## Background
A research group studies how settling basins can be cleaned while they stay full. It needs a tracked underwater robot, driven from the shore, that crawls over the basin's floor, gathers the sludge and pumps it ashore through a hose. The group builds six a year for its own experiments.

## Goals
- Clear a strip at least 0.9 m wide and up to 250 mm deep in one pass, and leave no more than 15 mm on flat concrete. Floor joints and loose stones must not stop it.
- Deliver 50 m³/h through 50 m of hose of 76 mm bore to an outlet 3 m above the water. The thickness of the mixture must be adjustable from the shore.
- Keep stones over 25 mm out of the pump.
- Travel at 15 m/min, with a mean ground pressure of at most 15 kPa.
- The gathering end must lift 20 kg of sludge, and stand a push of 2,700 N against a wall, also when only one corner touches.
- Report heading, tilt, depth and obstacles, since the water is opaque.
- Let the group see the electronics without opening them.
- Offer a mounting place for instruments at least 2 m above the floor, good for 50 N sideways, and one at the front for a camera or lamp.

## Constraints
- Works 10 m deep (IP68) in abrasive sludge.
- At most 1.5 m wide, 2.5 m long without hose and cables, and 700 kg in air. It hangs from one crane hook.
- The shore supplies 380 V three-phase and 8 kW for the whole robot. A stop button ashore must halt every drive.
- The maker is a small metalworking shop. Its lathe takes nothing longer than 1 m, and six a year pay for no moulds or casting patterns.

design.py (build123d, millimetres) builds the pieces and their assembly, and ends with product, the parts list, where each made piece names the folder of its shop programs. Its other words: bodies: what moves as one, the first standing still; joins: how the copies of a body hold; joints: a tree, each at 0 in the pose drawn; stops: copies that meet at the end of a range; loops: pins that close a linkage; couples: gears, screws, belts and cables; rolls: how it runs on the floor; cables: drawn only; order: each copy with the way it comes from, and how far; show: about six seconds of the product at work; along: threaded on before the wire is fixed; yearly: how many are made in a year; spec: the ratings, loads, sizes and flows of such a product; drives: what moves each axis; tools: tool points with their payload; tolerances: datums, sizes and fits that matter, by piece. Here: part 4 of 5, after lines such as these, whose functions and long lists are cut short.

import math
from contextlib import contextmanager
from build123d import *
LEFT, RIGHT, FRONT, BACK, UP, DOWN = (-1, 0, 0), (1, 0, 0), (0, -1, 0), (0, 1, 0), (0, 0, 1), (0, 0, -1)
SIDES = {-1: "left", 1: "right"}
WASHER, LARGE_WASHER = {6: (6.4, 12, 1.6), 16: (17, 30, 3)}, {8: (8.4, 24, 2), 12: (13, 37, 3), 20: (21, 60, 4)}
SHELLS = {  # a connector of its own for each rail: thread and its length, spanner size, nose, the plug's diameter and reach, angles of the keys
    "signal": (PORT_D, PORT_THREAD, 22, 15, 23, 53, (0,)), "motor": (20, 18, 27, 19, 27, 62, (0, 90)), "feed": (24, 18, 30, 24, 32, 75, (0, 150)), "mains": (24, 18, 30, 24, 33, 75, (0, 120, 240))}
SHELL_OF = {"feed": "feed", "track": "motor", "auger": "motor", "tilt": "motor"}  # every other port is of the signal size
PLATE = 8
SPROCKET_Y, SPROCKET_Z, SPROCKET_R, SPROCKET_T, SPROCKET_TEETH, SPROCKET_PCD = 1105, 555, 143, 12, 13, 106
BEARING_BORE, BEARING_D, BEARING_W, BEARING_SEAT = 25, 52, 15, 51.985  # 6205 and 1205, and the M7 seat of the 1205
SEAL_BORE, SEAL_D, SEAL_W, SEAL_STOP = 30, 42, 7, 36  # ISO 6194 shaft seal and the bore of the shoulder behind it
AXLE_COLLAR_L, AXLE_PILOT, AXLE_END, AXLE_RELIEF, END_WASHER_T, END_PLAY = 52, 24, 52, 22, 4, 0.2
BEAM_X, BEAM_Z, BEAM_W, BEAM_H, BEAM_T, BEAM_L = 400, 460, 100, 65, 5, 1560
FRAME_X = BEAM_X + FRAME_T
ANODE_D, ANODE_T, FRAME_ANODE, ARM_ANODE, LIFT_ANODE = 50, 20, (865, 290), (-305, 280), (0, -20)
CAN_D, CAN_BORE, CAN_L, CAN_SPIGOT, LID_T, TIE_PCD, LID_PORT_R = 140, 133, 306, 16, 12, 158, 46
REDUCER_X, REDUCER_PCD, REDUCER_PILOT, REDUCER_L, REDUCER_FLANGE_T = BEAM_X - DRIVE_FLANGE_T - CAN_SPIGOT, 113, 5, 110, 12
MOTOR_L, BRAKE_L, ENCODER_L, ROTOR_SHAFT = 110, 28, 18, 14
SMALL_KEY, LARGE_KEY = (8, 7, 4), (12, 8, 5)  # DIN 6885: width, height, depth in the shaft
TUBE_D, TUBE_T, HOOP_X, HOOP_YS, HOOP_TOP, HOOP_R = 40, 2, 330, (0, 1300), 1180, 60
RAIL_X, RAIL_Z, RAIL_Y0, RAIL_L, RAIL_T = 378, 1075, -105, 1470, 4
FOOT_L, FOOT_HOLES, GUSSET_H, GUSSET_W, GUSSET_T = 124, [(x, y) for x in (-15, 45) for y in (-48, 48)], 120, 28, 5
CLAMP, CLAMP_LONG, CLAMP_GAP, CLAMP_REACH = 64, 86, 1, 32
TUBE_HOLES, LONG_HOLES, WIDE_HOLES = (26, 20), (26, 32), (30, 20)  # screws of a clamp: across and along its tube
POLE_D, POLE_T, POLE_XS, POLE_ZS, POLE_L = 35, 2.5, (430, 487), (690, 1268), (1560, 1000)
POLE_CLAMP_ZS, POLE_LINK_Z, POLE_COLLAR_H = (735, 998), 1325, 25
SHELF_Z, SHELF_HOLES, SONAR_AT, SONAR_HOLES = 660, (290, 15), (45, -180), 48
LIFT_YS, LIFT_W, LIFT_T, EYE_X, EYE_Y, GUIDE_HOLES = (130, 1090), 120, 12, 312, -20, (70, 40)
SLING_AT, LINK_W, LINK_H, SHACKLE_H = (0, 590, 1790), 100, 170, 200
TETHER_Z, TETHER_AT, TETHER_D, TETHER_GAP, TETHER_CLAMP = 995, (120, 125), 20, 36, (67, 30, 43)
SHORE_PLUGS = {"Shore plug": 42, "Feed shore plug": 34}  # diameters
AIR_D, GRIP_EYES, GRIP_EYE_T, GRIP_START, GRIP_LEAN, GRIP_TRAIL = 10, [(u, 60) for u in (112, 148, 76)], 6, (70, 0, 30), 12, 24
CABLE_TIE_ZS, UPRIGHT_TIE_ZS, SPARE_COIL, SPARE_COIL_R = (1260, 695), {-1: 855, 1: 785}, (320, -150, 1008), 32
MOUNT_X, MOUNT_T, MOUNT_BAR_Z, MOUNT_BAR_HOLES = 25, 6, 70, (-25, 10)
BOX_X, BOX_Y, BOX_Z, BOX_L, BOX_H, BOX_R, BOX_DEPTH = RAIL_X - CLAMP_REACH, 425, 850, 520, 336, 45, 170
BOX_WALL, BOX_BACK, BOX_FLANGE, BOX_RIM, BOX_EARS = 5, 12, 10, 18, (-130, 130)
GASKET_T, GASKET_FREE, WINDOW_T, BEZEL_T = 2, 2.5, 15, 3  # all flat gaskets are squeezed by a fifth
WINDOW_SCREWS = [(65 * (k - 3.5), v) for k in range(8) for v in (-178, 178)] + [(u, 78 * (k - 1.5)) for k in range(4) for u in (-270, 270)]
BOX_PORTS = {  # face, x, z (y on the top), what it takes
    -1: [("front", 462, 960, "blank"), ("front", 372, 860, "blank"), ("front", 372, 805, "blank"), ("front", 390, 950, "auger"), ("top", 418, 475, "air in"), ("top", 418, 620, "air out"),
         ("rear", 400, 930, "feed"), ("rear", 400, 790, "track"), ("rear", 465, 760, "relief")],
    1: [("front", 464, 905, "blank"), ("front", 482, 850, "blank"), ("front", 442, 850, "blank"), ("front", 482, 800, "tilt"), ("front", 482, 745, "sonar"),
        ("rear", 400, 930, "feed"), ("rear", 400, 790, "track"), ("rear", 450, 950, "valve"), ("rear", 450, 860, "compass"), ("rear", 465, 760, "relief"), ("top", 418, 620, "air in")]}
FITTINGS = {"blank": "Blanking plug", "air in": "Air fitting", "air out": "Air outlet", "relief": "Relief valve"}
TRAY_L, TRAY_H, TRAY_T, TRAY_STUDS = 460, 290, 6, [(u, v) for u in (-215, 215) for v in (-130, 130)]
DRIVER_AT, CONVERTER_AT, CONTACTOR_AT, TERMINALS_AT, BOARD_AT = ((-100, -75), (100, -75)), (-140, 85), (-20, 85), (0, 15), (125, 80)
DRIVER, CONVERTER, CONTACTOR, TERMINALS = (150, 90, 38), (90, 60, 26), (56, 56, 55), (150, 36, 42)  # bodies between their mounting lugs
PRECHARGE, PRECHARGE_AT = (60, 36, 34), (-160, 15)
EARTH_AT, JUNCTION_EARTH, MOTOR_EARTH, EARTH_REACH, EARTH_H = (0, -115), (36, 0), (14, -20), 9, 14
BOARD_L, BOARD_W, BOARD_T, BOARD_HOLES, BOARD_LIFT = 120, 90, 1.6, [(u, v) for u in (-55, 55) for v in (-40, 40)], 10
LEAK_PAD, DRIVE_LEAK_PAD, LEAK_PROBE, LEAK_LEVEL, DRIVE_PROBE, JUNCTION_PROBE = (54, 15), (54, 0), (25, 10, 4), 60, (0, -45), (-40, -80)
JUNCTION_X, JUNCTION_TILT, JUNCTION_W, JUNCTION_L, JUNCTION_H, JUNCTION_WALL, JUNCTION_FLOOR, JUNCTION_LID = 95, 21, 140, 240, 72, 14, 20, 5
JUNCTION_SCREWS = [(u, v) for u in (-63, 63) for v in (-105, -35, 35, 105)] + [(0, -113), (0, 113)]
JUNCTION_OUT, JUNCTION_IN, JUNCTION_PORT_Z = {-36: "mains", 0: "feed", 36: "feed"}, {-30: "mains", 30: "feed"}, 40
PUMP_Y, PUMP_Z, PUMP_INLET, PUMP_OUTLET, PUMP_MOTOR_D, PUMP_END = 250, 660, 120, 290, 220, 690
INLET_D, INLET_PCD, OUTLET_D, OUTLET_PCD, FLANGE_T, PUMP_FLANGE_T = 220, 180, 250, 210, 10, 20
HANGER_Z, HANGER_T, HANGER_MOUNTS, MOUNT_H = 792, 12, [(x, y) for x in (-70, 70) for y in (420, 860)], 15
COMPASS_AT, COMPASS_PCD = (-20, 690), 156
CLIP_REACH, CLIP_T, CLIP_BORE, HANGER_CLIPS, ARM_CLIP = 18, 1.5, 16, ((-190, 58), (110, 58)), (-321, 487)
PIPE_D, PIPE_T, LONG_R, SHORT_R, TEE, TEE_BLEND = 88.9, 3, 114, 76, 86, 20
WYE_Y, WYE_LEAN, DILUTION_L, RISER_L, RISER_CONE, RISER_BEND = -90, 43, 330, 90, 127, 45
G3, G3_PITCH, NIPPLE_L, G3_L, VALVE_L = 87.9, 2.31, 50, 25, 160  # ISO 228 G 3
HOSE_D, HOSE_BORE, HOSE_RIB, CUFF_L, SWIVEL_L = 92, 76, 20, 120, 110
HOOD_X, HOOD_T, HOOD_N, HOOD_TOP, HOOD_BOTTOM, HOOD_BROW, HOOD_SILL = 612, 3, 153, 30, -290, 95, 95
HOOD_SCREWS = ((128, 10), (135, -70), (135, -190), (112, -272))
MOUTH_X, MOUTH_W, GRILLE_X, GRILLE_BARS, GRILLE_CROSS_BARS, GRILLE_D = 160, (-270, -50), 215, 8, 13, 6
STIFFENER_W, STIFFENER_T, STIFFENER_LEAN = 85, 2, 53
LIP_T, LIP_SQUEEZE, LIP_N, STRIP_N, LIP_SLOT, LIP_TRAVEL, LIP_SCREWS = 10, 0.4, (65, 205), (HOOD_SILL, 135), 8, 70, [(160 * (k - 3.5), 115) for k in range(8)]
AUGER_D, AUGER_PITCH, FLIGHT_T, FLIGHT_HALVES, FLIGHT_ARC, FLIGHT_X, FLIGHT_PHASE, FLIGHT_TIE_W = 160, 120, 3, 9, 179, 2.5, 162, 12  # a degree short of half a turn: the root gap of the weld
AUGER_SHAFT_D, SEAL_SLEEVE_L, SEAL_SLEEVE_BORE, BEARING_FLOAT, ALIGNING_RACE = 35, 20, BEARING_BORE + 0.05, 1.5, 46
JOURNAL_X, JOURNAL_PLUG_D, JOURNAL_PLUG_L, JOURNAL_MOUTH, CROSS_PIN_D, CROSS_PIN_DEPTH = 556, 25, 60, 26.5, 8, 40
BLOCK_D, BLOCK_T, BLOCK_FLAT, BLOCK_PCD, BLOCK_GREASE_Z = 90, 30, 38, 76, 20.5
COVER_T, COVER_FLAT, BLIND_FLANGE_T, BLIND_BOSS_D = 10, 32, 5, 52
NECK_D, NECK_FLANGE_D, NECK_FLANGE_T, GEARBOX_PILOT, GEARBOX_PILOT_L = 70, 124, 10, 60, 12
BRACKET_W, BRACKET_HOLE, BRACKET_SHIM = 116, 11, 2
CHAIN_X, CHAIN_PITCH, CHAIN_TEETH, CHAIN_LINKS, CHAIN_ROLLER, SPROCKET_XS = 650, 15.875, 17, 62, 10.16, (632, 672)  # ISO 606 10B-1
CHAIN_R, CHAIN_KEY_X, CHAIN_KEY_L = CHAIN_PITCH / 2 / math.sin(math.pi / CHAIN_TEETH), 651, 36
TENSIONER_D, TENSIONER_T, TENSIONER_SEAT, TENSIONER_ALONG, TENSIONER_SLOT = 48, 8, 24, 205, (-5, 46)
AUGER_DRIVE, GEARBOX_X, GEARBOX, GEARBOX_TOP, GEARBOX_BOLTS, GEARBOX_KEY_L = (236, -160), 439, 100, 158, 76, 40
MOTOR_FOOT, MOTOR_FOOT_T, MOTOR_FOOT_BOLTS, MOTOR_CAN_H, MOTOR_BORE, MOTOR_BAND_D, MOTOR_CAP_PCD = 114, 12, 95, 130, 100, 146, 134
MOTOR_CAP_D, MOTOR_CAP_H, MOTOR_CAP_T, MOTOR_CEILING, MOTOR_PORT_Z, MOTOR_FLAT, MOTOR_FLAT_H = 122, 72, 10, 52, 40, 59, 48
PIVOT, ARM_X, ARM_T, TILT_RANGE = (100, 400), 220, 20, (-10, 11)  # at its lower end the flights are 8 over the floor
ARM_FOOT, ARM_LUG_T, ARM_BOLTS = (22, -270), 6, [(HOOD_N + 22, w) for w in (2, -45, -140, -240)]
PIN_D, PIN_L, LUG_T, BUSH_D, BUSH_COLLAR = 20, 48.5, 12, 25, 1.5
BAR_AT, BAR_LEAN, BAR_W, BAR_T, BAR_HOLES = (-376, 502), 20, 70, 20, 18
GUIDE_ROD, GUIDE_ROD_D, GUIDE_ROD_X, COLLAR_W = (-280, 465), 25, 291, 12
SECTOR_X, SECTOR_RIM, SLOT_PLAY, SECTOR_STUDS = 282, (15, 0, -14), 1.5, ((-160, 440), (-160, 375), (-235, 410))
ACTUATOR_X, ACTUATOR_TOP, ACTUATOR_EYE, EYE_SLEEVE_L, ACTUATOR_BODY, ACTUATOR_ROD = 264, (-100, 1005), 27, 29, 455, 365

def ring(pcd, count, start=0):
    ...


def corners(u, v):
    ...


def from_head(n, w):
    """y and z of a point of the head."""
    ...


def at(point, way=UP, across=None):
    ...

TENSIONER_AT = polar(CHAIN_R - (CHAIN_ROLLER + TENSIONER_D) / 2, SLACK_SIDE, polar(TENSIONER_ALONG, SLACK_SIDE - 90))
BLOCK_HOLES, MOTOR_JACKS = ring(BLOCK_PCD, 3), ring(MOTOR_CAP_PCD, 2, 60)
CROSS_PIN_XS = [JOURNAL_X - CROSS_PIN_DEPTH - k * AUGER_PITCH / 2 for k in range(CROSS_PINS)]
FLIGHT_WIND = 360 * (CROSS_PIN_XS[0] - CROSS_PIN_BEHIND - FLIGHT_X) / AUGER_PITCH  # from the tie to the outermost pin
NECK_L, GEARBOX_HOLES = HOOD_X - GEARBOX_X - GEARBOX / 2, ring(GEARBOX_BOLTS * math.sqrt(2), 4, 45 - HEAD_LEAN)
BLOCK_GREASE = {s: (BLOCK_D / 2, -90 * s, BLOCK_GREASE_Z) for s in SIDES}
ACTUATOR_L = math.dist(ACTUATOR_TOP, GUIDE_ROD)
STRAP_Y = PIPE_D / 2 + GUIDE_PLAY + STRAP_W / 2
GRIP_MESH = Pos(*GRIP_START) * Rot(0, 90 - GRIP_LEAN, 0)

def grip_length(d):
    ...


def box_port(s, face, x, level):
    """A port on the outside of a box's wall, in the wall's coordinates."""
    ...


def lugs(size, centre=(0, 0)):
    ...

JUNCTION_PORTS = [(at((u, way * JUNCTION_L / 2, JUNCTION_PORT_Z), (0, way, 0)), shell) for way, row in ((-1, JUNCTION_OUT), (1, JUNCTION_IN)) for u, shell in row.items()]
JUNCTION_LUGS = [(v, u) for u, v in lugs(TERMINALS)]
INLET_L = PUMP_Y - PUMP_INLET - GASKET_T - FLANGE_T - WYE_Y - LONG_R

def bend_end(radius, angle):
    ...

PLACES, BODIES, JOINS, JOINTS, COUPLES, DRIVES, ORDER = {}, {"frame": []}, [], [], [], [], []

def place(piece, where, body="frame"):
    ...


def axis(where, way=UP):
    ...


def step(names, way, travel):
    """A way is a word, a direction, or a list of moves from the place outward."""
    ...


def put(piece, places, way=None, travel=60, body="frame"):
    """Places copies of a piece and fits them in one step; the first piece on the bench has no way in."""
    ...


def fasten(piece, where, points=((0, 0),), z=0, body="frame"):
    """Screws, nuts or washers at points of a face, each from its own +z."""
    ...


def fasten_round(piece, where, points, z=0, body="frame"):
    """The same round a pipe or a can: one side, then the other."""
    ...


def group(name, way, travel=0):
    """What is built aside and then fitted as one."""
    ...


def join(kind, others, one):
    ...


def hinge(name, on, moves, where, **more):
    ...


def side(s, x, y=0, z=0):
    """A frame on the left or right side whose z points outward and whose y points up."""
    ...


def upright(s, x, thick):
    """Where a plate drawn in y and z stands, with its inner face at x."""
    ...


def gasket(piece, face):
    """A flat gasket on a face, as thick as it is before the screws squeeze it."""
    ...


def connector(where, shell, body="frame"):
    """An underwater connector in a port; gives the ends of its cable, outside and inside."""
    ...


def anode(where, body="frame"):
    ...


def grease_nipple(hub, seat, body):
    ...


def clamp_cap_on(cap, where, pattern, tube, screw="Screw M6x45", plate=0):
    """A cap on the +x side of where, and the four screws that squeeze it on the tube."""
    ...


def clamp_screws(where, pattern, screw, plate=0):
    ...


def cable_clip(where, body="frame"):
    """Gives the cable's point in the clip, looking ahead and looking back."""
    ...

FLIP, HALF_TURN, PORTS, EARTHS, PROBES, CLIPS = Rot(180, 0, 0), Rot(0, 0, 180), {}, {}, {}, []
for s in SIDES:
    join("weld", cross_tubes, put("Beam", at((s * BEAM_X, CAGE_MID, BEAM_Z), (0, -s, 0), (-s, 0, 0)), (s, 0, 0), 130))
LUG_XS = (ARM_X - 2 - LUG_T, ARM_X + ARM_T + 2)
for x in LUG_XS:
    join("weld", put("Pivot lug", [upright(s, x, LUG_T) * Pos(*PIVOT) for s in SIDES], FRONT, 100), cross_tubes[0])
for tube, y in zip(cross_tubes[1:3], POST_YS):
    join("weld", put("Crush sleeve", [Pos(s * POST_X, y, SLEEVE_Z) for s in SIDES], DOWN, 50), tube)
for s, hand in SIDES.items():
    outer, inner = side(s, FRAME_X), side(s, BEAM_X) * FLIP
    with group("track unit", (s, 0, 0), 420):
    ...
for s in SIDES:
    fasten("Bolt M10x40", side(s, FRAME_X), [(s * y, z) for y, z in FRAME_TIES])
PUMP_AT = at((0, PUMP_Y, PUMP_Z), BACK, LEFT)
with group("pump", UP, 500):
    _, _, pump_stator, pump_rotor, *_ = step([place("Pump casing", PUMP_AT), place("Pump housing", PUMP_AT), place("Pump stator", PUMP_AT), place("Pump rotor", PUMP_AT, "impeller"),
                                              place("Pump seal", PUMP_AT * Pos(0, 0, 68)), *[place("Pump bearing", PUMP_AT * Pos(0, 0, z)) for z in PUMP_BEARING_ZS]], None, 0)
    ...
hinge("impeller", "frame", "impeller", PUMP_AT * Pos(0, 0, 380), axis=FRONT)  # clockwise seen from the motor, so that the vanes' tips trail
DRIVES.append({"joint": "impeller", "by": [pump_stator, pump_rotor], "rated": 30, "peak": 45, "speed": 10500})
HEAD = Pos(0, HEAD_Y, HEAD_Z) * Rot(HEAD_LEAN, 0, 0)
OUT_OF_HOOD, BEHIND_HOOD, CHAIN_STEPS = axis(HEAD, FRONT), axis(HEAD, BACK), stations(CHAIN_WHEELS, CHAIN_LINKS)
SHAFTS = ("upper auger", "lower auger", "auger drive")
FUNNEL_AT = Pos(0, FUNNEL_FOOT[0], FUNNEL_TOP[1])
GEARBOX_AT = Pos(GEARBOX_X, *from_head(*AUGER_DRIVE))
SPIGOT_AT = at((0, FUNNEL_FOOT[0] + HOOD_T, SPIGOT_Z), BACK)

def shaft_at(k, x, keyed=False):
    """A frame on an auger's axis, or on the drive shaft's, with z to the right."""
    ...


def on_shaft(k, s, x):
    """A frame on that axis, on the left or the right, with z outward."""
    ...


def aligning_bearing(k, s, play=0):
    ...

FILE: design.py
def bearing_block(k, s):
    """A sleeve, and a sealed block with a self-aligning bearing, slid over a journal; gives the inner ring."""
    where, play = on_shaft(k, s, HOOD_X) * FLIP, BEARING_FLOAT * (s < 0)
    put("Seal sleeve", where * Pos(0, 0, BEARING_W + play), (s, 0, 0), 110, SHAFTS[k])
    with group("bearing block", (s, 0, 0), 100):
        housing = put("Floating block" if play else "Bearing block", where, body="head")
        join("press", put("Shaft seal", where * Pos(0, 0, BLOCK_T - SEAL_W), (-s, 0, 0), 20, "head"), housing)
        inner_ring, outer_ring = aligning_bearing(k, s, play)
        if not play:
            join("press", outer_ring, housing)
        grease_nipple(where, BLOCK_GREASE[s], "head")
    return inner_ring


def bearing_cover(k, s):
    """Shuts a block from outside the end plate; on the chain's side it brings its seal, and slides over a sleeve."""
    face, out = on_shaft(k, s, HOOD_X + PLATE), (s, 0, 0)
    if s > 0:
        put("Seal sleeve", shaft_at(k, HOOD_X), out, 70, SHAFTS[k])
    with group("cover", out, 70):
        lid = put("Seal cover" if s > 0 else "Blind cover", face, body="head")
        put("Cover O ring", face * Pos(0, 0, -PLATE / 2), "opened", body="head")
        if s > 0:
            join("press", put("Shaft seal", face * Pos(0, 0, COVER_T - SEAL_W), out, 20, "head"), lid)
    fasten("Screw M6x30" if s > 0 else "Screw M6x25", face, BLOCK_HOLES, COVER_T if s > 0 else BLIND_FLANGE_T, "head")


def spiral(k):
    """Pressed half turns, TIG-welded seam to seam on a mandrel and dressed in the bore. The two hands meet on a tie in the middle, and feed toward it. Gives each hand's half turns, from the middle outward."""
    hands = {s: [] for s in SIDES}
    tie = put("Flight tie", shaft_at(k, 0, True) * Rot(0, 0, -FLIGHT_WIND) * Rot(90, 0, 0), body=SHAFTS[k])
    for turn in range(FLIGHT_HALVES):
        for s, halves in hands.items():
            where = shaft_at(k, s * (FLIGHT_X + turn * AUGER_PITCH / 2), True) * Rot(0, 0, 180 * turn - FLIGHT_WIND)
            half = put(f"{SIDES[s].title()} flight", where * FLIP if s < 0 else where, axis(where, BACK), 100, SHAFTS[k])
            join("weld", halves[-1] if halves else tie, half)
            halves.append(half)
    return hands


def auger(k):
    """The spiral slides over the shaft, and is welded only to the pins, along both sides of each and clear of the shaft. Gives the shaft and its two journals."""
    body = SHAFTS[k]
    shaft = put("Auger shaft", shaft_at(k, 0, True), body=body)
    journals = {-1: put("Plain journal", shaft_at(k, -JOURNAL_X, True) * FLIP, LEFT, 80, body), 1: put("Driven journal", shaft_at(k, JOURNAL_X, True), RIGHT, 80, body)}
    with group("spiral", LEFT, 2 * HOOD_X):
        hands = spiral(k)
    for s, journal in journals.items():
        for n, (x, half) in enumerate(zip(CROSS_PIN_XS, hands[s][::-1])):
            across = shaft_at(k, s * x, True) * Rot(0, 0, 180 * n) * at((-AUGER_SHAFT_D / 2, 0, 0), RIGHT)
            pin = put("Cross pin", across, -axis(across), 100, body)
            join("press", [shaft] if n else [shaft, journal], pin)
            join("weld", half, pin)
        join("press", shaft, journal)
    return shaft, journals


def hose_end(where, tail, body="frame"):
    """One end of the suction hose, pushed on its tail and clamped."""
    with group("hose end", axis(where), 90):
        join("press", cuff := put("Hose cuff", where, body=body), tail)  # only pushed on: the clamp holds it
        join("clamp", put("Hose clamp", where * Pos(0, 0, 20), -axis(where), 45, body), cuff)


with group("head", FRONT, 500):
    hood = put("Hood", HEAD, body="head")
    for s in SIDES:
        join("weld", put("Hood rib", HEAD * upright(s, HOOD_X - PLATE, PLATE), (s, 0, 0), 30, "head"), hood)
    brow = HEAD * Pos(0, HOOD_N - HOOD_T, HOOD_TOP - HOOD_T - STIFFENER_W * math.sin(math.radians(STIFFENER_LEAN))) * Rot(180 - STIFFENER_LEAN, 0, 0)
    join("weld", put("Hood stiffener", brow, axis(brow), 60, "head"), hood)
    join("weld", put("Arm lug", [HEAD * upright(s, ARM_X + ARM_T, ARM_LUG_T) for s in SIDES], BEHIND_HOOD, 30, "head"), hood)
    bars = [MOUTH_W[0] + (MOUTH_W[1] - MOUTH_W[0]) * (k + 1) / (GRILLE_BARS + 1) for k in range(GRILLE_BARS)]
    join("weld", grille := put("Grille bar", [HEAD * at((0, HOOD_N - HOOD_T - GRILLE_D / 2, w), RIGHT) for w in bars], OUT_OF_HOOD, 120, "head"), hood)
    cross_xs = [(bars[1] - bars[0]) * (k - (GRILLE_CROSS_BARS - 1) / 2) for k in range(GRILLE_CROSS_BARS)]
    cross_bars = put("Grille cross bar", [HEAD * at((x, HOOD_N - HOOD_T - 1.5 * GRILLE_D, sum(MOUTH_W) / 2), UP) for x in cross_xs], OUT_OF_HOOD, 120, "head")
    for grille_bar in grille:
        join("weld", cross_bars, grille_bar)
    join("weld", funnel := put("Funnel", FUNNEL_AT, BEHIND_HOOD, 60, "head"), hood)
    for s in SIDES:
        join("weld", [hood, funnel], put("Funnel cheek", FUNNEL_AT * upright(s, MOUTH_X + 5, HOOD_T), (s, 0, 0), 30, "head"))
    join("weld", spigot := put("Suction spigot", SPIGOT_AT, BACK, 30, "head"), funnel)
    join("weld", put("Gearbox bracket", HEAD * upright(1, GEARBOX_X - GEARBOX / 2 - BRACKET_SHIM - PLATE, PLATE), BEHIND_HOOD, 30, "head"), hood)
    BLADE, STRIP = (HEAD * Pos(0, 0, HOOD_BOTTOM - depth) for depth in (LIP_T - LIP_SQUEEZE / 2, LIP_T - LIP_SQUEEZE + PLATE))
    blade = put("Scraper lip", BLADE, axis(HEAD, DOWN), 20, "lip")
    lip_strip = put("Lip strip", STRIP, axis(HEAD, DOWN), 20, "head")
    lip_bolts = fasten("Bolt M6x35", HEAD, LIP_SCREWS, HOOD_BOTTOM + HOOD_T, "head")
    fasten("Washer M6", STRIP * FLIP, [(x, -n) for x, n in LIP_SCREWS], body="head")
    fasten("Lock nut M6", STRIP * FLIP, [(x, -n) for x, n in LIP_SCREWS], WASHER[6][2], "head")
    arms = put("Arm", [upright(s, ARM_X, ARM_T) for s in SIDES], BEHIND_HOOD, 40, "head")
    for s in SIDES:
        put("Bolt M10x25", [side(s, ARM_X + ARM_T + ARM_LUG_T, *from_head(*bolt)) for bolt in ARM_BOLTS], (s, 0, 0), 30, "head")
        anode(side(s, ARM_X, *ARM_ANODE) * FLIP, "head")
    for s, arm in zip(SIDES, arms):
        for where in (side(s, ARM_X + ARM_T, *PIVOT), side(s, ARM_X, *PIVOT) * FLIP):
            join("press", put("Arm bush", where, axis(where), 20, "head"), arm)
    CLIPS.append(cable_clip(at((ARM_X + ARM_T, *ARM_CLIP), RIGHT, (0, -0.6, -0.8)) * HALF_TURN, "head")[::-1])
    BAR = Pos(0, *BAR_AT) * Rot(BAR_LEAN, 0, 0)
    put("Cross bar", BAR, axis(BAR), 30, "head")
    fasten("Countersunk screw M8x40", BAR, corners(ARM_X + ARM_T / 2, BAR_HOLES), BAR_T, "head")

    for k in (0, 1):
        with group("auger", OUT_OF_HOOD, 300):
            auger_shaft, journals = auger(k)
            for s, journal in journals.items():
                join("press", bearing_block(k, s), journal)
    put("Left end plate", HEAD * upright(-1, HOOD_X, PLATE), LEFT, 80, "head")
    with group("right end", RIGHT, 320):  # the auger drive is lined up on the bench, by pilots alone
        put("Right end plate", HEAD * upright(1, HOOD_X, PLATE), body="head")
        with group("auger drive", LEFT, 80):
            top = GEARBOX_AT * Pos(0, 0, GEARBOX_TOP)
            motor_at = top * Pos(0, 0, 12 + MOTOR_L) * FLIP
            _, gearbox_output, auger_motor, auger_rotor, _ = step([place("Auger gearbox", GEARBOX_AT, "head"), place("Auger gearbox output", shaft_at(2, GEARBOX_X, True), "auger drive"), place("Auger motor", motor_at, "head"),
                                                                   place("Auger rotor", motor_at, "auger rotor"), place("Auger encoder", motor_at * Pos(0, 0, -ENCODER_L), "head")], None, 0)
            put("Motor O ring", top * Pos(0, 0, 6), "opened", body="head")
            put("Motor can", top, UP, 160, "head")
            fasten_round("Bolt M6x25", top, corners(MOTOR_FOOT_BOLTS / 2, MOTOR_FOOT_BOLTS / 2), MOTOR_FOOT_T, "head")
            with group("motor cap", UP, 40):
                put("Motor cap", top * Pos(0, 0, MOTOR_CAN_H), body="head")
                put("Motor O ring", top * Pos(0, 0, MOTOR_CAN_H - 6), "opened", body="head")
                EARTHS["auger motor"] = top * Pos(*MOTOR_EARTH, MOTOR_CAN_H + MOTOR_CEILING) * FLIP
                put("Earth lug", EARTHS["auger motor"], DOWN, 80, "head")
                fasten("Screw M6x12", EARTHS["auger motor"], z=1, body="head")
                PORTS["auger motor"] = connector(top * at((-MOTOR_FLAT, 0, MOTOR_CAN_H + MOTOR_PORT_Z), LEFT), "motor", "head")
            fasten("Screw M4x20", top, ring(MOTOR_CAP_PCD, 6, 30), MOTOR_CAN_H + MOTOR_CAP_T, "head")
            put("Neck O ring", shaft_at(2, HOOD_X - NECK_L + GEARBOX_PILOT_L / 2), "opened", body="head")
            with group("neck", RIGHT, 90):
                neck = put("Gearbox neck", shaft_at(2, HOOD_X) * FLIP, body="head")
                inner_ring, outer_ring = aligning_bearing(2, 1)
                join("press", outer_ring, neck)
                join("press", inner_ring, put("Auger drive shaft", shaft_at(2, GEARBOX_X, True), LEFT, 200, "auger drive"))
                put("Gearbox key", shaft_at(2, GEARBOX_X + GEARBOX_KEY_L / 2, True) * Pos(12.5 - SMALL_KEY[2], 0, 0), axis(shaft_at(2, 0, True), RIGHT), 15, "auger drive")
            fasten("Screw M8x25", shaft_at(2, HOOD_X - NECK_L + NECK_FLANGE_T), GEARBOX_HOLES, body="head")
        bearing_cover(2, 1)
    for s in SIDES:
        put("Screw M8x16", [HEAD * at((s * (HOOD_X + PLATE), *p), (s, 0, 0)) for p in HOOD_SCREWS], (s, 0, 0), 20, "head")
        for k in (0, 1):
            bearing_cover(k, s)
    steady, points = GEARBOX_AT * at((-GEARBOX / 2, 0, 0), LEFT, BACK), corners(GEARBOX_BOLTS / 2, GEARBOX_BOLTS / 2)  # shimmed and bolted last, where the gearbox has come to stand
    for point in points:
        put("Bracket shim", steady * Pos(*point), BACK, 120, "head")
    fasten("Large washer M8", steady, points, BRACKET_SHIM + PLATE, "head")
    fasten("Bolt M8x25", steady, points, BRACKET_SHIM + PLATE + LARGE_WASHER[8][2], "head")
    sprockets = []
    for k, body in enumerate(SHAFTS):
        put("Chain key", shaft_at(k, CHAIN_KEY_X, True) * Pos(12.5 - SMALL_KEY[2], 0, 0), axis(shaft_at(k, 0, True), RIGHT), 8, body)
        sprockets.append(put("Chain sprocket", shaft_at(k, SPROCKET_XS[0], True), RIGHT, 50, body))
        put("End washer", shaft_at(k, SPROCKET_XS[1]), RIGHT, 10, body)
        fasten("Screw M8x20", shaft_at(k, SPROCKET_XS[1] + END_WASHER_T), body=body)
    tensioner = lambda x: HEAD * at((x, *TENSIONER_AT), RIGHT, BACK)
    put("Tensioner post", tensioner(HOOD_X + PLATE), RIGHT, 70, "head")
    roller = put("Tensioner disc", tensioner(CHAIN_X - TENSIONER_T / 2), RIGHT, 70, "chain roller")
    for piece, x in (("Large washer M12", 0), ("Bolt M12x65", LARGE_WASHER[12][2])):
        put(piece, tensioner(CHAIN_X + TENSIONER_T / 2 + END_PLAY + x), RIGHT, 70, "head")
    for piece, x in (("Large washer M12", HOOD_X), ("Lock nut M12", HOOD_X - LARGE_WASHER[12][2])):
        put(piece, tensioner(x) * FLIP, LEFT, 30, "head")
    chain = put("Chain", HEAD * at((CHAIN_X, 0, 0), RIGHT, BACK), "wound", body="head")
    hose_end(SPIGOT_AT * Pos(0, 0, 25), spigot, "head")
for s in SIDES:
    put("Pivot pin", side(s, LUG_XS[0] + PIN_L, *PIVOT), (s, 0, 0), 80)
    put("Washer M16", side(s, LUG_XS[0], *PIVOT) * FLIP, [(-s * 34, 0, 0), (0, 0, -60)])
    put("Lock nut M16", side(s, LUG_XS[0] - WASHER[16][2], *PIVOT) * FLIP, (-s, 0, 0), 35)
hinge("head tilt", "frame", "head", side(1, 0, *PIVOT), axis=LEFT, range=list(TILT_RANGE))
for k, body in enumerate(SHAFTS):
    hinge(body, "head", body, shaft_at(k, HOOD_X - BEARING_W / 2))
JOINTS.append({"name": "lip setting", "type": "slide", "on": "head", "moves": "lip", "at": list((BLADE * Pos(0, LIP_SCREWS[0][1])).position), "axis": list(OUT_OF_HOOD), "range": [0, LIP_TRAVEL], "holds_by": [lip_strip, blade]})
hinge("chain roller", "head", "chain roller", tensioner(CHAIN_X))
COUPLES.append({"follows": "chain roller", "drive": "auger drive", "between": [roller, sprockets[2]], "belt": chain})
hinge("auger rotor", "head", "auger rotor", motor_at * Pos(0, 0, MOTOR_L / 2))
COUPLES += [{"follows": body, "drive": "auger drive", "between": [sprockets[k], sprockets[2]], "belt": chain} for k, body in enumerate(SHAFTS[:2])]
COUPLES.append({"follows": "auger rotor", "drive": "auger drive", "ratio": 30, "between": [auger_rotor, gearbox_output], "unit": True})
DRIVES.append({"joint": "auger drive", "by": [auger_motor, auger_rotor], "rated": 60, "peak": 120, "speed": 600})


def rod_collar(s, x):
    where = side(s, x, *GUIDE_ROD) * Rot(0, 0, -90)
    put("Rod collar", where, (s, 0, 0), 60, "head")
    fasten("Set screw M6x10", where * at((GUIDE_ROD_D / 2 + 10, 0, COLLAR_W / 2), RIGHT), body="head")


# Guide rod, and the sector on its left
guide_rod = put("Guide rod", side(1, 0, *GUIDE_ROD), LEFT, 640, "head")
for s in SIDES:
    rod_collar(s, ARM_X + ARM_T)
sector = put("Sector", upright(-1, SECTOR_X, PLATE), [(SECTOR_X - GUIDE_ROD_X - 0.5, 0, 0), (0, 0, 300)])
put("Sector stud", [side(-1, SECTOR_X + PLATE, *p) for p in SECTOR_STUDS], [(0, 0, -10), (0, -220, 0)])
put("Bolt M10x40", [side(-1, FRAME_X, *p) for p in SECTOR_STUDS], LEFT, 45)
put("Bolt M10x25", [side(-1, SECTOR_X, *p) * FLIP for p in SECTOR_STUDS], RIGHT, 26)


def pipeline(*pieces):
    """Butt-welds each piece to the one before."""
    names = [put(piece, where, axis(where), 30) for piece, where in pieces]
    JOINS.extend([a, b, "weld"] for a, b in zip(names, names[1:]))
    return names


# Riser
OUTLET = Pos(0, PUMP_Y, PUMP_Z + PUMP_OUTLET + GASKET_T)
RISER_TOP = OUTLET * Pos(0, 0, FLANGE_T + RISER_CONE + RISER_L) * Rot(0, 0, 90)
SWIVEL_AT = RISER_TOP * bend_end(LONG_R, RISER_BEND) * Pos(0, 0, NIPPLE_L - G3_L)
gasket("Outlet gasket", OUTLET * Pos(0, 0, -GASKET_T))
with group("riser", UP, 100):
    outlet_flange = put("Outlet flange", OUTLET)
    join("weld", pipeline(("Riser cone", OUTLET * Pos(0, 0, FLANGE_T)), ("Riser pipe", OUTLET * Pos(0, 0, FLANGE_T + RISER_CONE)), ("Riser elbow", RISER_TOP),
                          ("Weld nipple", RISER_TOP * bend_end(LONG_R, RISER_BEND)))[0], outlet_flange)
fasten_round("Bolt M16x55", OUTLET, ring(OUTLET_PCD, 8, 22.5), FLANGE_T)
for s in SIDES:
    put("Lock nut M16", [OUTLET * Pos(*p, -GASKET_T - PUMP_FLANGE_T) * FLIP for p in ring(OUTLET_PCD, 8, 22.5) if s * p[0] > 0], [(0, 0, -26), (s * 140, 0, 0)])

# Suction tee with its two valves, TIG-welded with gas purge
INLET = at((0, PUMP_Y - PUMP_INLET - GASKET_T, PUMP_Z), FRONT, RIGHT)
STEM = INLET * Pos(0, 0, FLANGE_T + INLET_L) * Rot(0, 0, 90 + WYE_LEAN)
RUN = STEM * bend_end(LONG_R, 90)
BRANCH = RUN * Pos(0, 0, TEE) * Rot(0, 0, -90) * Rot(0, 90, 0) * Pos(0, 0, TEE)
HAND_VALVE_AT = at((BRANCH * Pos(0, 0, NIPPLE_L - G3_L + VALVE_L / 2)).position, axis(BRANCH), FRONT)
HOSE_ELBOW = HAND_VALVE_AT * Pos(0, 0, VALVE_L / 2 + 6) * HALF_TURN
HOSE_TAIL = HOSE_ELBOW * bend_end(SHORT_R, 90)
DILUTION = RUN * Pos(0, 0, 2 * TEE) * bend_end(SHORT_R, 90)
MOTOR_VALVE_AT = at((DILUTION * Pos(0, 0, DILUTION_L + NIPPLE_L - G3_L + VALVE_L / 2)).position, BACK, UP)
gasket("Inlet gasket", INLET * Pos(0, 0, -GASKET_T))
with group("suction tee", FRONT, 900):
    inlet_flange = put("Inlet flange", INLET)
    run = pipeline(("Inlet pipe", INLET * Pos(0, 0, FLANGE_T)), ("Long elbow", STEM), ("Tee", RUN * Pos(0, 0, TEE) * Rot(0, 0, -90)), ("Short elbow", RUN * Pos(0, 0, 2 * TEE)), ("Dilution pipe", DILUTION),
                   ("Weld nipple", DILUTION * Pos(0, 0, DILUTION_L)))
    join("weld", run[0], inlet_flange)
    join("weld", put("Weld nipple", BRANCH, axis(BRANCH), 30), run[2])
    hand_valve, hand_ball, _ = step([place("Hand valve", HAND_VALVE_AT), place("Hand valve ball", HAND_VALVE_AT, "suction valve"), place("Lever grip", HAND_VALVE_AT, "suction valve")], axis(BRANCH), 40)
    hose_elbow = put("Hose elbow", HOSE_ELBOW, axis(BRANCH), 40)
    hose_end(HOSE_TAIL * Pos(0, 0, 12), hose_elbow)
    _, dilution_ball, valve_actuator = step([place("Dilution valve", MOTOR_VALVE_AT), place("Dilution ball", MOTOR_VALVE_AT * Rot(90, 0, 0), "dilution valve"), place("Valve actuator", MOTOR_VALVE_AT)], BACK, 40)
    put("Strainer", MOTOR_VALVE_AT * Pos(0, 0, VALVE_L / 2), BACK, 40)
fasten_round("Bolt M16x30", INLET, ring(INLET_PCD, 8, 22.5), FLANGE_T)
hinge("suction valve", "frame", "suction valve", HAND_VALVE_AT * Pos(68, 0, 0), axis=FRONT, range=[0, 90], holds_by=[hand_ball, hand_valve])
hinge("dilution valve", "frame", "dilution valve", MOTOR_VALVE_AT * Pos(68, 0, 0), axis=UP, range=[0, 90])
DRIVES.append({"joint": "dilution valve", "by": [valve_actuator, dilution_ball], "rated": 50, "peak": 50, "speed": 10})

# Cage
hoops = []
for y in HOOP_YS:
    with group("hoop", UP, 900):
        hoops.append(put("Hoop", Pos(0, y, BEAM_Z + PLATE)))
        feet = [Pos(s * HOOP_X, y, BEAM_Z) * Rot(0, 0, 90 - 90 * s) for s in SIDES]
        for where, foot in zip(feet, put("Hoop foot", feet, DOWN, 20)):
            join("weld", foot, hoops[-1])
            for turn in (-90, 0, 90):
                join("weld", [foot, hoops[-1]], put("Gusset", where * Rot(0, 0, turn) * at((TUBE_D / 2, GUSSET_T / 2, PLATE), FRONT, RIGHT), axis(where * Rot(0, 0, turn), RIGHT), 60))
    points = [(s * (HOOP_X + u), v) for s in SIDES for u, v in FOOT_HOLES]
    fasten("Bolt M8x25", Pos(0, y, BEAM_Z + PLATE), points)
    put("Lock nut M8", [Pos(u, y + v, BEAM_Z - BEAM_T) * FLIP for u, v in points], DOWN, 70)
rails = {}
for s in SIDES:
    outward = lambda x, y, z: at((s * x, y, z), UP, (s, 0, 0))
    for hoop, y in zip(hoops, HOOP_YS):
        join("clamp", put("Cross block", outward(HOOP_X, y, RAIL_Z), (s, 0, 0), 40), hoop)
        clamp_cap_on("Long cap", outward(HOOP_X, y, RAIL_Z) * HALF_TURN, LONG_HOLES, hoop, plate=ARM_T * (s > 0 and y == HOOP_YS[0]))  # the actuator's lug shares the screws of one
    rails[s] = put("Side tube", at((s * RAIL_X, RAIL_Y0, RAIL_Z), BACK), (s, 0, 0), 40)
    for y in HOOP_YS:
        clamp_cap_on("Wide cap", at((s * RAIL_X, y, RAIL_Z), BACK, (s, 0, 0)), WIDE_HOLES, rails[s])
    where = outward(HOOP_X, 0, SHELF_Z - CLAMP / 2)
    join("clamp", put("Shelf block", where * HALF_TURN, (-s, 0, 0), 30), hoops[0])
    clamp_cap_on("Tube cap", where, TUBE_HOLES, hoops[0])
put("Shelf", Pos(0, 0, SHELF_Z), FRONT, 300)
fasten("Screw M6x20", Pos(0, 0, SHELF_Z + PLATE), corners(*SHELF_HOLES))
put("Sonar", Pos(*SONAR_AT, SHELF_Z + PLATE), FRONT, 80)
fasten("Screw M6x20", Pos(*SONAR_AT, SHELF_Z + PLATE + 14), [(s * SONAR_HOLES, 0) for s in SIDES])

# Tilt actuator
ACTUATOR_AT = at((ACTUATOR_X, *ACTUATOR_TOP), (0, GUIDE_ROD[0] - ACTUATOR_TOP[0], GUIDE_ROD[1] - ACTUATOR_TOP[1]), RIGHT)
LUG_X = HOOP_X - CLAMP_REACH
actuator_body, actuator_rod = step([place("Actuator body", ACTUATOR_AT, "actuator"), place("Actuator rod", ACTUATOR_AT * Pos(0, 0, ACTUATOR_L), "actuator rod")], [(42, 0, 0), (0, -80, 0)], 0)
rod_collar(1, ACTUATOR_X + 12)
where = at((HOOP_X, 0, POLE_CLAMP_ZS[1]), UP, LEFT)
join("clamp", put("Tube saddle", where * HALF_TURN, RIGHT, 40), hoops[0])
clamp_cap_on("Tube cap", where, TUBE_HOLES, hoops[0], plate=ARM_T)
put("Actuator lug", upright(1, LUG_X - ARM_T, ARM_T), BACK, 200)
clamp_screws(where, TUBE_HOLES, "Screw M6x65", ARM_T)
clamp_screws(at((HOOP_X, 0, RAIL_Z), UP, LEFT), LONG_HOLES, "Screw M6x65", ARM_T)
put("Eye sleeve", side(1, LUG_X - ARM_T - EYE_SLEEVE_L, *ACTUATOR_TOP), LEFT, 35)
put("Pivot pin", side(1, LUG_X - ARM_T - EYE_SLEEVE_L, *ACTUATOR_TOP) * FLIP, LEFT, 80)
put("Washer M16", side(1, LUG_X, *ACTUATOR_TOP), RIGHT, 35)
put("Lock nut M16", side(1, LUG_X + WASHER[16][2], *ACTUATOR_TOP), RIGHT, 30)
hinge("actuator swing", "frame", "actuator", side(1, ACTUATOR_X, *ACTUATOR_TOP), range=[-8, 8])
JOINTS.append({"name": "actuator stroke", "type": "slide", "on": "actuator", "moves": "actuator rod", "at": list((ACTUATOR_AT * Pos(0, 0, 350)).position), "axis": list(axis(ACTUATOR_AT)), "range": [-80, 70]})
DRIVES.append({"joint": "head tilt", "by": [actuator_body, actuator_rod], "rated": 1440, "peak": 1800, "speed": 3, "brake": True})  # its lever is never under 360; the limit switches trip 2 before the sector's ends

# Side boxes
TRAYS, LEAK_AT = {}, at((BOARD_AT[0] + LEAK_PAD[0], BOX_WALL - BOX_H / 2, LEAK_LEVEL), BACK, RIGHT)

for s in SIDES:
    box = TRAYS[s] = side(s, BOX_X, BOX_Y, BOX_Z)
    out, clamps = (s, 0, 0), [at((s * RAIL_X, BOX_Y + u, RAIL_Z), BACK, (-s, 0, 0)) for u in BOX_EARS]
    for where in clamps:
        clamp_cap_on("Tube cap", where, TUBE_HOLES, rails[s], plate=BOX_BACK)
    join("clamp", put("Tube saddle", [where * HALF_TURN for where in clamps], out, 40), rails[s])
    with group("box", [(0, 0, -72), (s * 450, 0, 0)]):
        back = put("Box back", box * Pos(0, 0, -BOX_BACK))
        join("weld", put("Weld stud", [box * Pos(*p) for p in (*TRAY_STUDS, EARTH_AT)], out, 20), back)
        join("weld", wall := put(f"{SIDES[s].title()} box wall", box, out, 30), back)
        join("weld", put("Box flange", box * Pos(0, 0, BOX_DEPTH), out, 20), wall)
        EARTHS[s] = box * Pos(*EARTH_AT, 1) * Rot(0, 0, -90)
        put("Earth lug", EARTHS[s], out, 20)
        fasten("Lock nut M6", EARTHS[s], z=1)
        put("Tray", box, out, 200)
        fasten("Lock nut M6", box, TRAY_STUDS, TRAY_T)
        for piece, size, spots in (("Motor driver", DRIVER, DRIVER_AT), ("Converter", CONVERTER, [CONVERTER_AT]), ("Contactor", CONTACTOR, [CONTACTOR_AT]),
                                   ("Precharge relay", PRECHARGE, [PRECHARGE_AT]), ("Terminal block", TERMINALS, [TERMINALS_AT])):
            put(piece, [box * Pos(*p, TRAY_T) for p in spots], out, 200)
            fasten("Screw M4x10", box, [lug for p in spots for lug in lugs(size, p)], TRAY_T + 4.5)
        board = box * Pos(*BOARD_AT, TRAY_T)
        put("Standoff", [board * Pos(*p) for p in BOARD_HOLES], out, 20)
        put("Controller board", board * Pos(0, 0, BOARD_LIFT), out, 190)
        fasten("Screw M3x6", board, BOARD_HOLES, BOARD_LIFT + BOARD_T)
        join("glue", put("Leak probe", box * LEAK_AT, UP, 10), wall)
        for *port, use in BOX_PORTS[s]:
            where, shell = box * box_port(s, *port), SHELL_OF.get(use, "signal")
            if use in FITTINGS:
                put(FITTINGS[use], where, axis(where), 20)
            else:
                PORTS[s, use] = connector(where, shell)
            put(f"Thin nut M{SHELLS[shell][0]}x1.5", where * Pos(0, 0, -BOX_WALL) * FLIP, -axis(where), 15)
        gasket("Window gasket", box * Pos(0, 0, BOX_DEPTH + BOX_FLANGE))
        z = BOX_DEPTH + BOX_FLANGE + GASKET_T
        for piece, thick in (("Window", WINDOW_T), ("Window bezel", BEZEL_T)):
            put(piece, box * Pos(0, 0, z), out, 20)
            z += thick
        fasten("Screw M6x30", box, WINDOW_SCREWS, z)
    for where in clamps:
        clamp_screws(where, TUBE_HOLES, "Screw M6x60", BOX_BACK)

# Lift plates, front mount and junction box
for y in LIFT_YS:
    clamps = {s: at((s * RAIL_X, y, RAIL_Z), BACK, UP) for s in SIDES}
    for s, where in clamps.items():
        join("clamp", put("Tube saddle", where * HALF_TURN, DOWN, 22), rails[s])
        clamp_cap_on("Tube cap", where, TUBE_HOLES, rails[s], plate=LIFT_T)
    plate = Pos(0, y, RAIL_Z + CLAMP_REACH)
    with group("lift plate", UP, 300):
        put("Lift plate", plate)
        put("Lifting eye", [plate * Pos(s * EYE_X, EYE_Y, LIFT_T) * Rot(0, 0, math.degrees(math.atan2(SLING_AT[1] - y - EYE_Y, -s * EYE_X))) for s in SIDES], UP, 40)
        fasten("Nut M16", plate * FLIP, [(s * EYE_X, -EYE_Y) for s in SIDES])
        anode(plate * Pos(*LIFT_ANODE) * FLIP)
    for where in clamps.values():
        clamp_screws(where, TUBE_HOLES, "Screw M6x60", LIFT_T)
guide = Pos(0, PUMP_Y, RAIL_Z + CLAMP_REACH + LIFT_T)
put("Riser guide", guide, FRONT, 130)
fasten("Bolt M8x25", guide, [(s * GUIDE_HOLES[0], LIFT_YS[0] + GUIDE_HOLES[1] - PUMP_Y) for s in SIDES], LIFT_T)
put("Riser strap", guide * Pos(0, STRAP_Y, LIFT_T), BACK, 40)
fasten("Bolt M8x25", guide, [(s * GUIDE_HOLES[0], STRAP_Y) for s in SIDES], 2 * LIFT_T)
mount = at((MOUNT_X, 0, HOOP_TOP), RIGHT, FRONT)
for where in (mount, mount * HALF_TURN):
    clamp_cap_on("Long cap", where, LONG_HOLES, hoops[0], plate=MOUNT_T)
face = at((MOUNT_X, -CLAMP_REACH, HOOP_TOP), FRONT, RIGHT)
with group("mount", FRONT, 30):
    put("Mount plate", face)
    put("Mount bar", face * Pos(0, MOUNT_BAR_Z, -LIFT_T), BACK, 20)
    fasten("Screw M6x16", face, [(u, MOUNT_BAR_Z) for u in MOUNT_BAR_HOLES], MOUNT_T)
clamp_screws(mount, LONG_HOLES, "Screw M6x80", MOUNT_T)
fasten("Lock nut M6", face * FLIP, corners(*LONG_HOLES[::-1]), 2 * CLAMP_REACH)
JUNCTION = Pos(JUNCTION_X, HOOP_YS[1], HOOP_TOP) * Rot(JUNCTION_TILT, 0, 0) * Pos(0, 0, CLAMP_REACH)
seat = JUNCTION * at((0, 0, -CLAMP_REACH), RIGHT, UP)
for where in (seat, seat * HALF_TURN):
    clamp_cap_on("Tube cap", where, TUBE_HOLES, hoops[1], plate=JUNCTION_FLOOR)
with group("junction box", axis(JUNCTION), 40):
    PROBES["junction"] = JUNCTION * Pos(*JUNCTION_PROBE, JUNCTION_FLOOR) * Rot(0, 0, 90)
    join("glue", put("Junction box", JUNCTION), put("Leak probe", PROBES["junction"], axis(JUNCTION), 80))
    put("Terminal block", JUNCTION * Pos(0, 0, JUNCTION_FLOOR) * Rot(0, 0, 90), axis(JUNCTION), 80)
    fasten("Screw M4x10", JUNCTION, JUNCTION_LUGS, JUNCTION_FLOOR + 4.5)
    EARTHS["junction"] = JUNCTION * Pos(*JUNCTION_EARTH, JUNCTION_FLOOR) * Rot(0, 0, 90)
    put("Earth lug", EARTHS["junction"], axis(JUNCTION), 80)
    fasten("Screw M6x12", EARTHS["junction"], z=1)
    PORTS["junction"] = [connector(JUNCTION * where, shell) for where, shell in JUNCTION_PORTS]
    gasket("Junction gasket", JUNCTION * Pos(0, 0, JUNCTION_H))
    put("Junction lid", JUNCTION * Pos(0, 0, JUNCTION_H + GASKET_T), axis(JUNCTION), 20)
    fasten("Screw M5x16", JUNCTION, JUNCTION_SCREWS, JUNCTION_H + GASKET_T + JUNCTION_LID)
clamp_screws(seat * HALF_TURN, TUBE_HOLES, "Screw M6x75")

# Strain relief of the tether, on the left rear upright
where = at((-HOOP_X, HOOP_YS[1], TETHER_Z), UP, RIGHT)
join("clamp", put("Tube saddle", where * HALF_TURN, LEFT, 40), hoops[1])
clamp_cap_on("Tube cap", where, TUBE_HOLES, hoops[1], plate=LIFT_T)
face = at((CLAMP_REACH - HOOP_X, HOOP_YS[1], TETHER_Z), RIGHT, BACK)
put("Tether plate", face, RIGHT, 20)
clamp_screws(where, TUBE_HOLES, "Screw M6x60", LIFT_T)
RELIEF = face * Pos(*TETHER_AT) * FLIP
put("Tether clamp", RELIEF, LEFT, 20)
fasten("Bolt M8x55", RELIEF, z=TETHER_CLAMP[2])
GRIPS = [face * Pos(*eye) * FLIP * Rot(0, 0, 90 - GRIP_TRAIL) for eye in GRIP_EYES]
for piece, where in zip(("Tether grip", "Tether grip", "Air grip"), GRIPS):
    put(piece, where, LEFT, 20)
    fasten("Bolt M8x16", where, z=GRIP_EYE_T)

# Poles on the left upright
pole = lambda x, z: at((-x, 0, z), UP, LEFT)
for z in POLE_CLAMP_ZS:
    join("clamp", put("Pole block", pole(HOOP_X, z), LEFT, 120), hoops[0])
    clamp_cap_on("Tube cap", pole(HOOP_X, z) * HALF_TURN, TUBE_HOLES, hoops[0])
poles = [put("Lower pole", pole(POLE_XS[0], POLE_ZS[0]), LEFT, 60)]
for z in POLE_CLAMP_ZS:
    clamp_cap_on("Pole cap", pole(POLE_XS[0], z), TUBE_HOLES, poles[0])


def pole_collar(x):
    where = at((-x, 0, POLE_LINK_Z - CLAMP / 2 - POLE_COLLAR_H), UP, FRONT)
    put("Pole collar", where, UP, 1100)
    fasten("Set screw M6x10", where * at((POLE_D / 2 + 10, 0, POLE_COLLAR_H / 2), RIGHT))


pole_collar(POLE_XS[0])
join("clamp", put("Pole link", pole(POLE_XS[0], POLE_LINK_Z), LEFT, 60), poles[0])
clamp_cap_on("Pole cap", pole(POLE_XS[0], POLE_LINK_Z) * HALF_TURN, TUBE_HOLES, poles[0])
with group("upper pole", LEFT, 60):
    poles.append(put("Upper pole", pole(POLE_XS[1], POLE_ZS[1])))
    pole_collar(POLE_XS[1])
clamp_cap_on("Pole cap", pole(POLE_XS[1], POLE_LINK_Z), TUBE_HOLES, poles[1])

# Swivel and discharge hose
with group("hose", axis(SWIVEL_AT), 40):
    _, spindle = step([place("Swivel body", SWIVEL_AT), place("Swivel spindle", SWIVEL_AT, "hose")], None, 0)
    with group("hose end", axis(SWIVEL_AT), 120):
        hose = put("Discharge hose", Pos((SWIVEL_AT * Pos(0, 0, SWIVEL_L)).position), body="hose")
        join("crimp", put("Hose ferrule", SWIVEL_AT * Pos(0, 0, SWIVEL_L), -axis(SWIVEL_AT), 120, "hose"), hose)
    join("crimp", hose, spindle)
hinge("hose swivel", "frame", "hose", SWIVEL_AT * Pos(0, 0, 64), slack=True)


# ---------------------------------------------------------------- cables
# Rails, all from the shore cabinet through the two blue tether cables and the junction box:
#   380 V three-phase, 11 A, with earth: shore inverter -> first tether -> terminal block -> yellow pump cable.
#   300 V DC, isolated, 10 A (20 A peak): second tether -> terminal block -> a yellow feed to each box -> fused terminals -> contactor -> two drivers.
#     The precharge relay fills the drivers' capacitors through 100 ohm (3 A); the board shuts the contactor once they report 280 V, and reads its auxiliary contact.
#   24 V, 4 A in each box: converter -> controller board -> contactor and precharge coils, sonar, compass, dilution valve.
#   5 V, 0.5 A: regulator on each controller board.
# The shore cabinet fuses both feeds and watches them for earth faults. It holds the whole draw to 8 kW: it slows the tracks first, over CAN, then the pump. Each box, the junction box and the auger motor's cap has an earth lug of its own; the other motors are earthed through their cables.
# Left box: left track and auger drivers. Right box: right track and tilt drivers. Each motor cable carries the phases, the encoder and the brake; the tracks' also a leak probe, the actuator's its potentiometer and limit switches.
# Each rail has a connector of its own size or keying, ashore too, so that no plug fits a socket of another voltage.
# The track and tilt drivers feed their motors' brakes, which fall in when the contactor opens.
# CAN, its signal ground and the stop loops run in the second tether and both feeds. The bus has 120 ohm ashore and on the right board, whose jumper is set; the left board's is open.
# The stop button on the shore console is in series with the coils of both contactors and precharge relays, with that of the valve relay on the right board, and with the inverter's enable.
# The valve relay feeds the dilution valve's actuator, which stands still without its 24 V.
# Sonar and compass speak RS-485 to the right board; each board reads the leak probes of its box and its track drive, and opens its contactor when one is wet or CAN falls silent.
# The shore cabinet reads the junction box's probe, and opens both feeds when any probe is wet, a board falls silent or a contactor sticks.
# A track drive's probe has a screened pair of its own in the motor cable. Both leads of every probe reach the board through 66 kilohm, a filter of 0.1 s and clamp diodes, which bear 300 V for good.
# While the augers turn, the boards hold the track drivers' current to a push of 800 N over free running, and back off when the augers' current rises; the full push is released only with the augers stopped.
# The wires of one connection are drawn as one cable
CABLES = []
YELLOW, BLUE, BLACK, RED, GREEN, WHITE = "#d6a02a plastic", "#1f9ec4 plastic", "black rubber", "#d23a2e plastic", "#6aa82e plastic", "white plastic"


def cable(d, finish, start, way, end):
    """A cable between two ends [body, point, outward], swept round the corners of its way; a corner may name its body first."""
    ends = [(body, Vector(point), Vector(out).normalized()) for body, point, out in (start, end)]
    way = [(p[0], Vector(p[1:])) if len(p) == 4 else (ends[0][0] if ends[0][0] == ends[1][0] else "frame", Vector(p)) for p in map(tuple, way)]
    nodes = [ends[0][:2], *way, ends[1][:2]]
    legs = [b[1] - a[1] for a, b in zip(nodes, nodes[1:])]
    bends = [0, *[math.tan(math.radians(a.get_angle(b)) / 2) for a, b in zip(legs, legs[1:])], 0]
    room = [leg.length / max(a + b, 1e-6) for leg, a, b in zip(legs, bends, bends[1:])]
    through = [(*nodes[0], ends[0][2])]
    for k, (body, corner) in enumerate(way, 1):
        r, a, b = min(room[k - 1], room[k]), legs[k - 1].normalized(), legs[k].normalized()
        middle = corner + (b - a) * r * bends[k] / 2 / (1 + 1 / math.hypot(1, bends[k]))
        through += [(body, corner - a * r * bends[k], a), (body, middle, (a + b).normalized()), (body, corner + b * r * bends[k], b)]
    through.append((*nodes[-1], -ends[1][2]))
    kept = [through[0]]
    for point in through[1:-1]:
        kept += [point] * (min((point[1] - other[1]).length for other in (kept[-1], through[-1])) > d / 2)
    CABLES.append({"d": d, "finish": finish, "through": [[body, [round(v, 2) for v in point], [round(v, 4) for v in way]] for body, point, way in [*kept, through[-1]]]})


def splice(count):
    """Makes one cable of the last runs, which meet in clips."""
    first, *others = CABLES[-count:]
    first["through"] += [point for run in others for point in run["through"][1:]]
    del CABLES[1 - count:]


def end_on(where, body="frame"):
    return [body, list(where.position), list(axis(where))]


def ahead(end, distance):
    return (end[0], *(Vector(end[1]) + Vector(end[2]) * distance))


def lead(d, finish, start, way, end, first=None, last=None):
    """A cable that leaves both of its ends straight."""
    cable(d, finish, start, [ahead(start, first or 4.5 * d), *way, ahead(end, last or 4.5 * d)], end)


def through_grip(d, where):
    """The run of a cable inside its grip; gives the end below it."""
    above, below = where * GRIP_MESH, where * GRIP_MESH * Pos(0, 0, grip_length(d))
    cable(d, BLUE, end_on(above), [], end_on(below * FLIP))
    return end_on(below)


def cable_tie(finish, d, where, u, v):
    """A band once round the z axis of where; it reaches u along x and v along y."""
    cable(d, finish, end_on(where * at((0, v, 0), LEFT)), [(where * Pos(a * u, b * v)).position for a, b in ((-1, 1), (-1, -1), (1, -1), (1, 1))], end_on(where * at((0, v, 0), RIGHT)))


# Tether: about 50 m long and tied along the floated hose, drawn cut short with its shore plugs lying behind the robot
for k, ((port, _), (piece, d)) in enumerate(zip(PORTS["junction"][len(JUNCTION_OUT):], SHORE_PLUGS.items())):
    x, y, guided = -400 + 44 * k, 1600 + 36 * k, (RELIEF * Pos((k - 0.5) * TETHER_GAP, 0, TETHER_CLAMP[2] / 2)).position
    shore = at((x, y + 170, d / 2), BACK)
    put(piece, shore, UP, 40)
    lead(TETHER_D, BLUE, port, [(-110, 1510 + 35 * k, 1365)], end_on(at(guided)), 100 + 26 * k, 90)
    lead(TETHER_D, BLUE, end_on(at(guided, DOWN)), [], end_on(GRIPS[k] * GRIP_MESH * FLIP), 45, 40)
    lead(TETHER_D, BLUE, through_grip(TETHER_D, GRIPS[k]), [(x, y, 500), (x, y, d / 2)], end_on(shore * FLIP), 90, 10)
    splice(4)
for z in CABLE_TIE_ZS:
    (_, first, way), (_, second, _) = (min(tether["through"], key=lambda point: abs(point[1][2] - z)) for tether in CABLES[-2:])
    across, way = Vector(second) - Vector(first), Vector(way).normalized()
    cable_tie(WHITE, 4, at(Vector(first) + across / 2, way, across - way * way.dot(across)), TETHER_GAP / 2 + TETHER_D / 2 + 2, TETHER_D / 2 + 2)

# Feeds from the junction box
to_pump, to_right, to_left = (ends[0] for ends in PORTS["junction"][:len(JUNCTION_OUT)])
lead(18, YELLOW, to_pump, [(-10, 980, 1080), (-20, 1060, 880)], end_on(PUMP_AT * Pos(0, 50, PUMP_END + 40)), 90, 110)
lead(18, YELLOW, to_right, [(30, 960, 1075), (120, 1010, 900)], PORTS[1, "feed"][0], 100, 150)
lead(18, YELLOW, to_left, [(85, 880, 1125), (5, 570, 1115), (-55, 560, 835), (-230, 760, 825), (-310, 930, 870)], PORTS[-1, "feed"][0], 90, 150)

# Motors and sensors
for s, hand in SIDES.items():
    outside, inside = PORTS[hand + " track"]
    x, y, z = ahead(outside, 42)[1:]
    lead(12, BLACK, PORTS[s, "track"][0], [(s * 330, 1010, 690), (x, y, 680)], outside, 70, 42)
    lid = Vector(inside[1])
    toward = (Vector(lid.X, SPROCKET_Y, SPROCKET_Z) - lid).normalized()
    motor = REDUCER_X - REDUCER_L - MOTOR_L - abs(lid.X)
    cable(7, BLACK, inside, [], ["frame", ahead(inside, motor)[1:], (-s, 0, 0)])
    cable(2, BLACK, inside, [ahead(inside, 14), (PROBES[hand + " track"] * Pos(0, 0, 20)).position], end_on(PROBES[hand + " track"] * Pos(0, 0, LEAK_PROBE[2])))
    for depth, radius in ((motor - BRAKE_L / 2, 36), (motor - BRAKE_L - ENCODER_L / 2, 29)):
        cable(3, RED, inside, [ahead(inside, depth)], ["frame", Vector(ahead(inside, depth)[1:]) + toward * (LID_PORT_R - radius), -toward])
outside, inside = PORTS["auger motor"]
lead(16, YELLOW, PORTS[-1, "auger"][0], [(-368, 54, 785)], CLIPS[0][1], 54, 70)
cable(16, YELLOW, CLIPS[0][0], [], CLIPS[1][1])
lead(16, YELLOW, CLIPS[1][0], [(222, -150, 800), (215, -300, 690)], CLIPS[2][1], 112, 75)  # slack for the head's whole tilt
lead(16, YELLOW, CLIPS[2][0], [(365, -425, 440), (335, -400, 560)], outside, 70, 108)
splice(4)
lead(6, BLACK, inside, [], end_on(motor_at * Pos(0, 37, 0) * FLIP, "head"), 14, 50)
cable(3, RED, inside, [ahead(inside, MOTOR_FLAT - SHELLS["motor"][1])], end_on(motor_at * Pos(0, 0, -ENCODER_L) * FLIP, "head"))
lug = end_on(EARTHS["auger motor"] * Pos(EARTH_REACH, 0, EARTH_H), "head")
lead(3, GREEN, inside, [(GEARBOX_X - 5, lug[1][1], lug[1][2] - 16)], lug, 12, 16)
coil = [Vector(SPARE_COIL) + Vector(u * SPARE_COIL_R, -3 * k, v * SPARE_COIL_R) for k, (u, v) in enumerate(((-1, 1), (-1, -1), (1, -1), (1, 1), (-1, 1)))]
lead(7, "#4a4d52 plastic", PORTS[1, "tilt"][0], [(465, 60, 990), (440, -130, 1005), (380, -147, 1040), *coil], end_on(ACTUATOR_AT * at((0, 25, 45), BACK), "actuator"), 55, 50)
cable_tie(WHITE, 3, at(Vector(SPARE_COIL) + Vector(0, -4.5, SPARE_COIL_R), RIGHT, BACK), 11, 5)
for s, z in UPRIGHT_TIE_ZS.items():
    cable_tie(WHITE, 3, Pos(s * HOOP_X, HOOP_YS[0], z), TUBE_D / 2 + 1.5, TUBE_D / 2 + 1.5)
lead(6, BLACK, PORTS[1, "sonar"][0], [(410, 70, 930), (225, 70, 1030), (205, -150, 1060), (95, -215, 890)], end_on(Pos(*SONAR_AT, SHELF_Z + PLATE + 78)), 70, 50)
lead(8, BLACK, PORTS[1, "valve"][0], [(-125, 800, 1040)], end_on(MOTOR_VALVE_AT * at((125, 50, 0), BACK)), 50, 70)
lead(12, YELLOW, PORTS[1, "compass"][0], [(200, 790, 900)], end_on(at((COMPASS_AT[0] + 65, COMPASS_AT[1], HANGER_Z + 250), RIGHT)), 60, 70)

# Purge air, which the shore holds 0.2 bar over the water round the boxes: to the left box, and on to the right one. Every fitting shuts against water, and each box has a relief valve
air = [end_on(TRAYS[s] * box_port(s, *port[:3]) * Pos(0, 0, 32)) for s in SIDES for port in BOX_PORTS[s] if port[3].startswith("air")]
shore = at((-315, 1740, 12), BACK)
put("Air coupling", shore, UP, 40)
lead(AIR_D, BLUE, air[0], [(-435, 640, 1200), (-445, 800, 1080), (-450, 1200, 1100), (-400, 1350, 1230), (-320, 1360, 1170)], end_on(GRIPS[2] * GRIP_MESH * FLIP), 140, 60)
lead(AIR_D, BLUE, through_grip(AIR_D, GRIPS[2]), [(-385, 1570, 560), (-315, 1590, 300), (-315, 1590, 12)], end_on(shore * FLIP), 120, 10)
splice(3)
lead(AIR_D, BLUE, air[1], [(-400, 1000, 1140), (-280, 1262, 1180), (-80, 1262, 1160), (-20, 1200, 1135), (260, 1215, 1150), (400, 1200, 1150)], air[2], 95, 95)
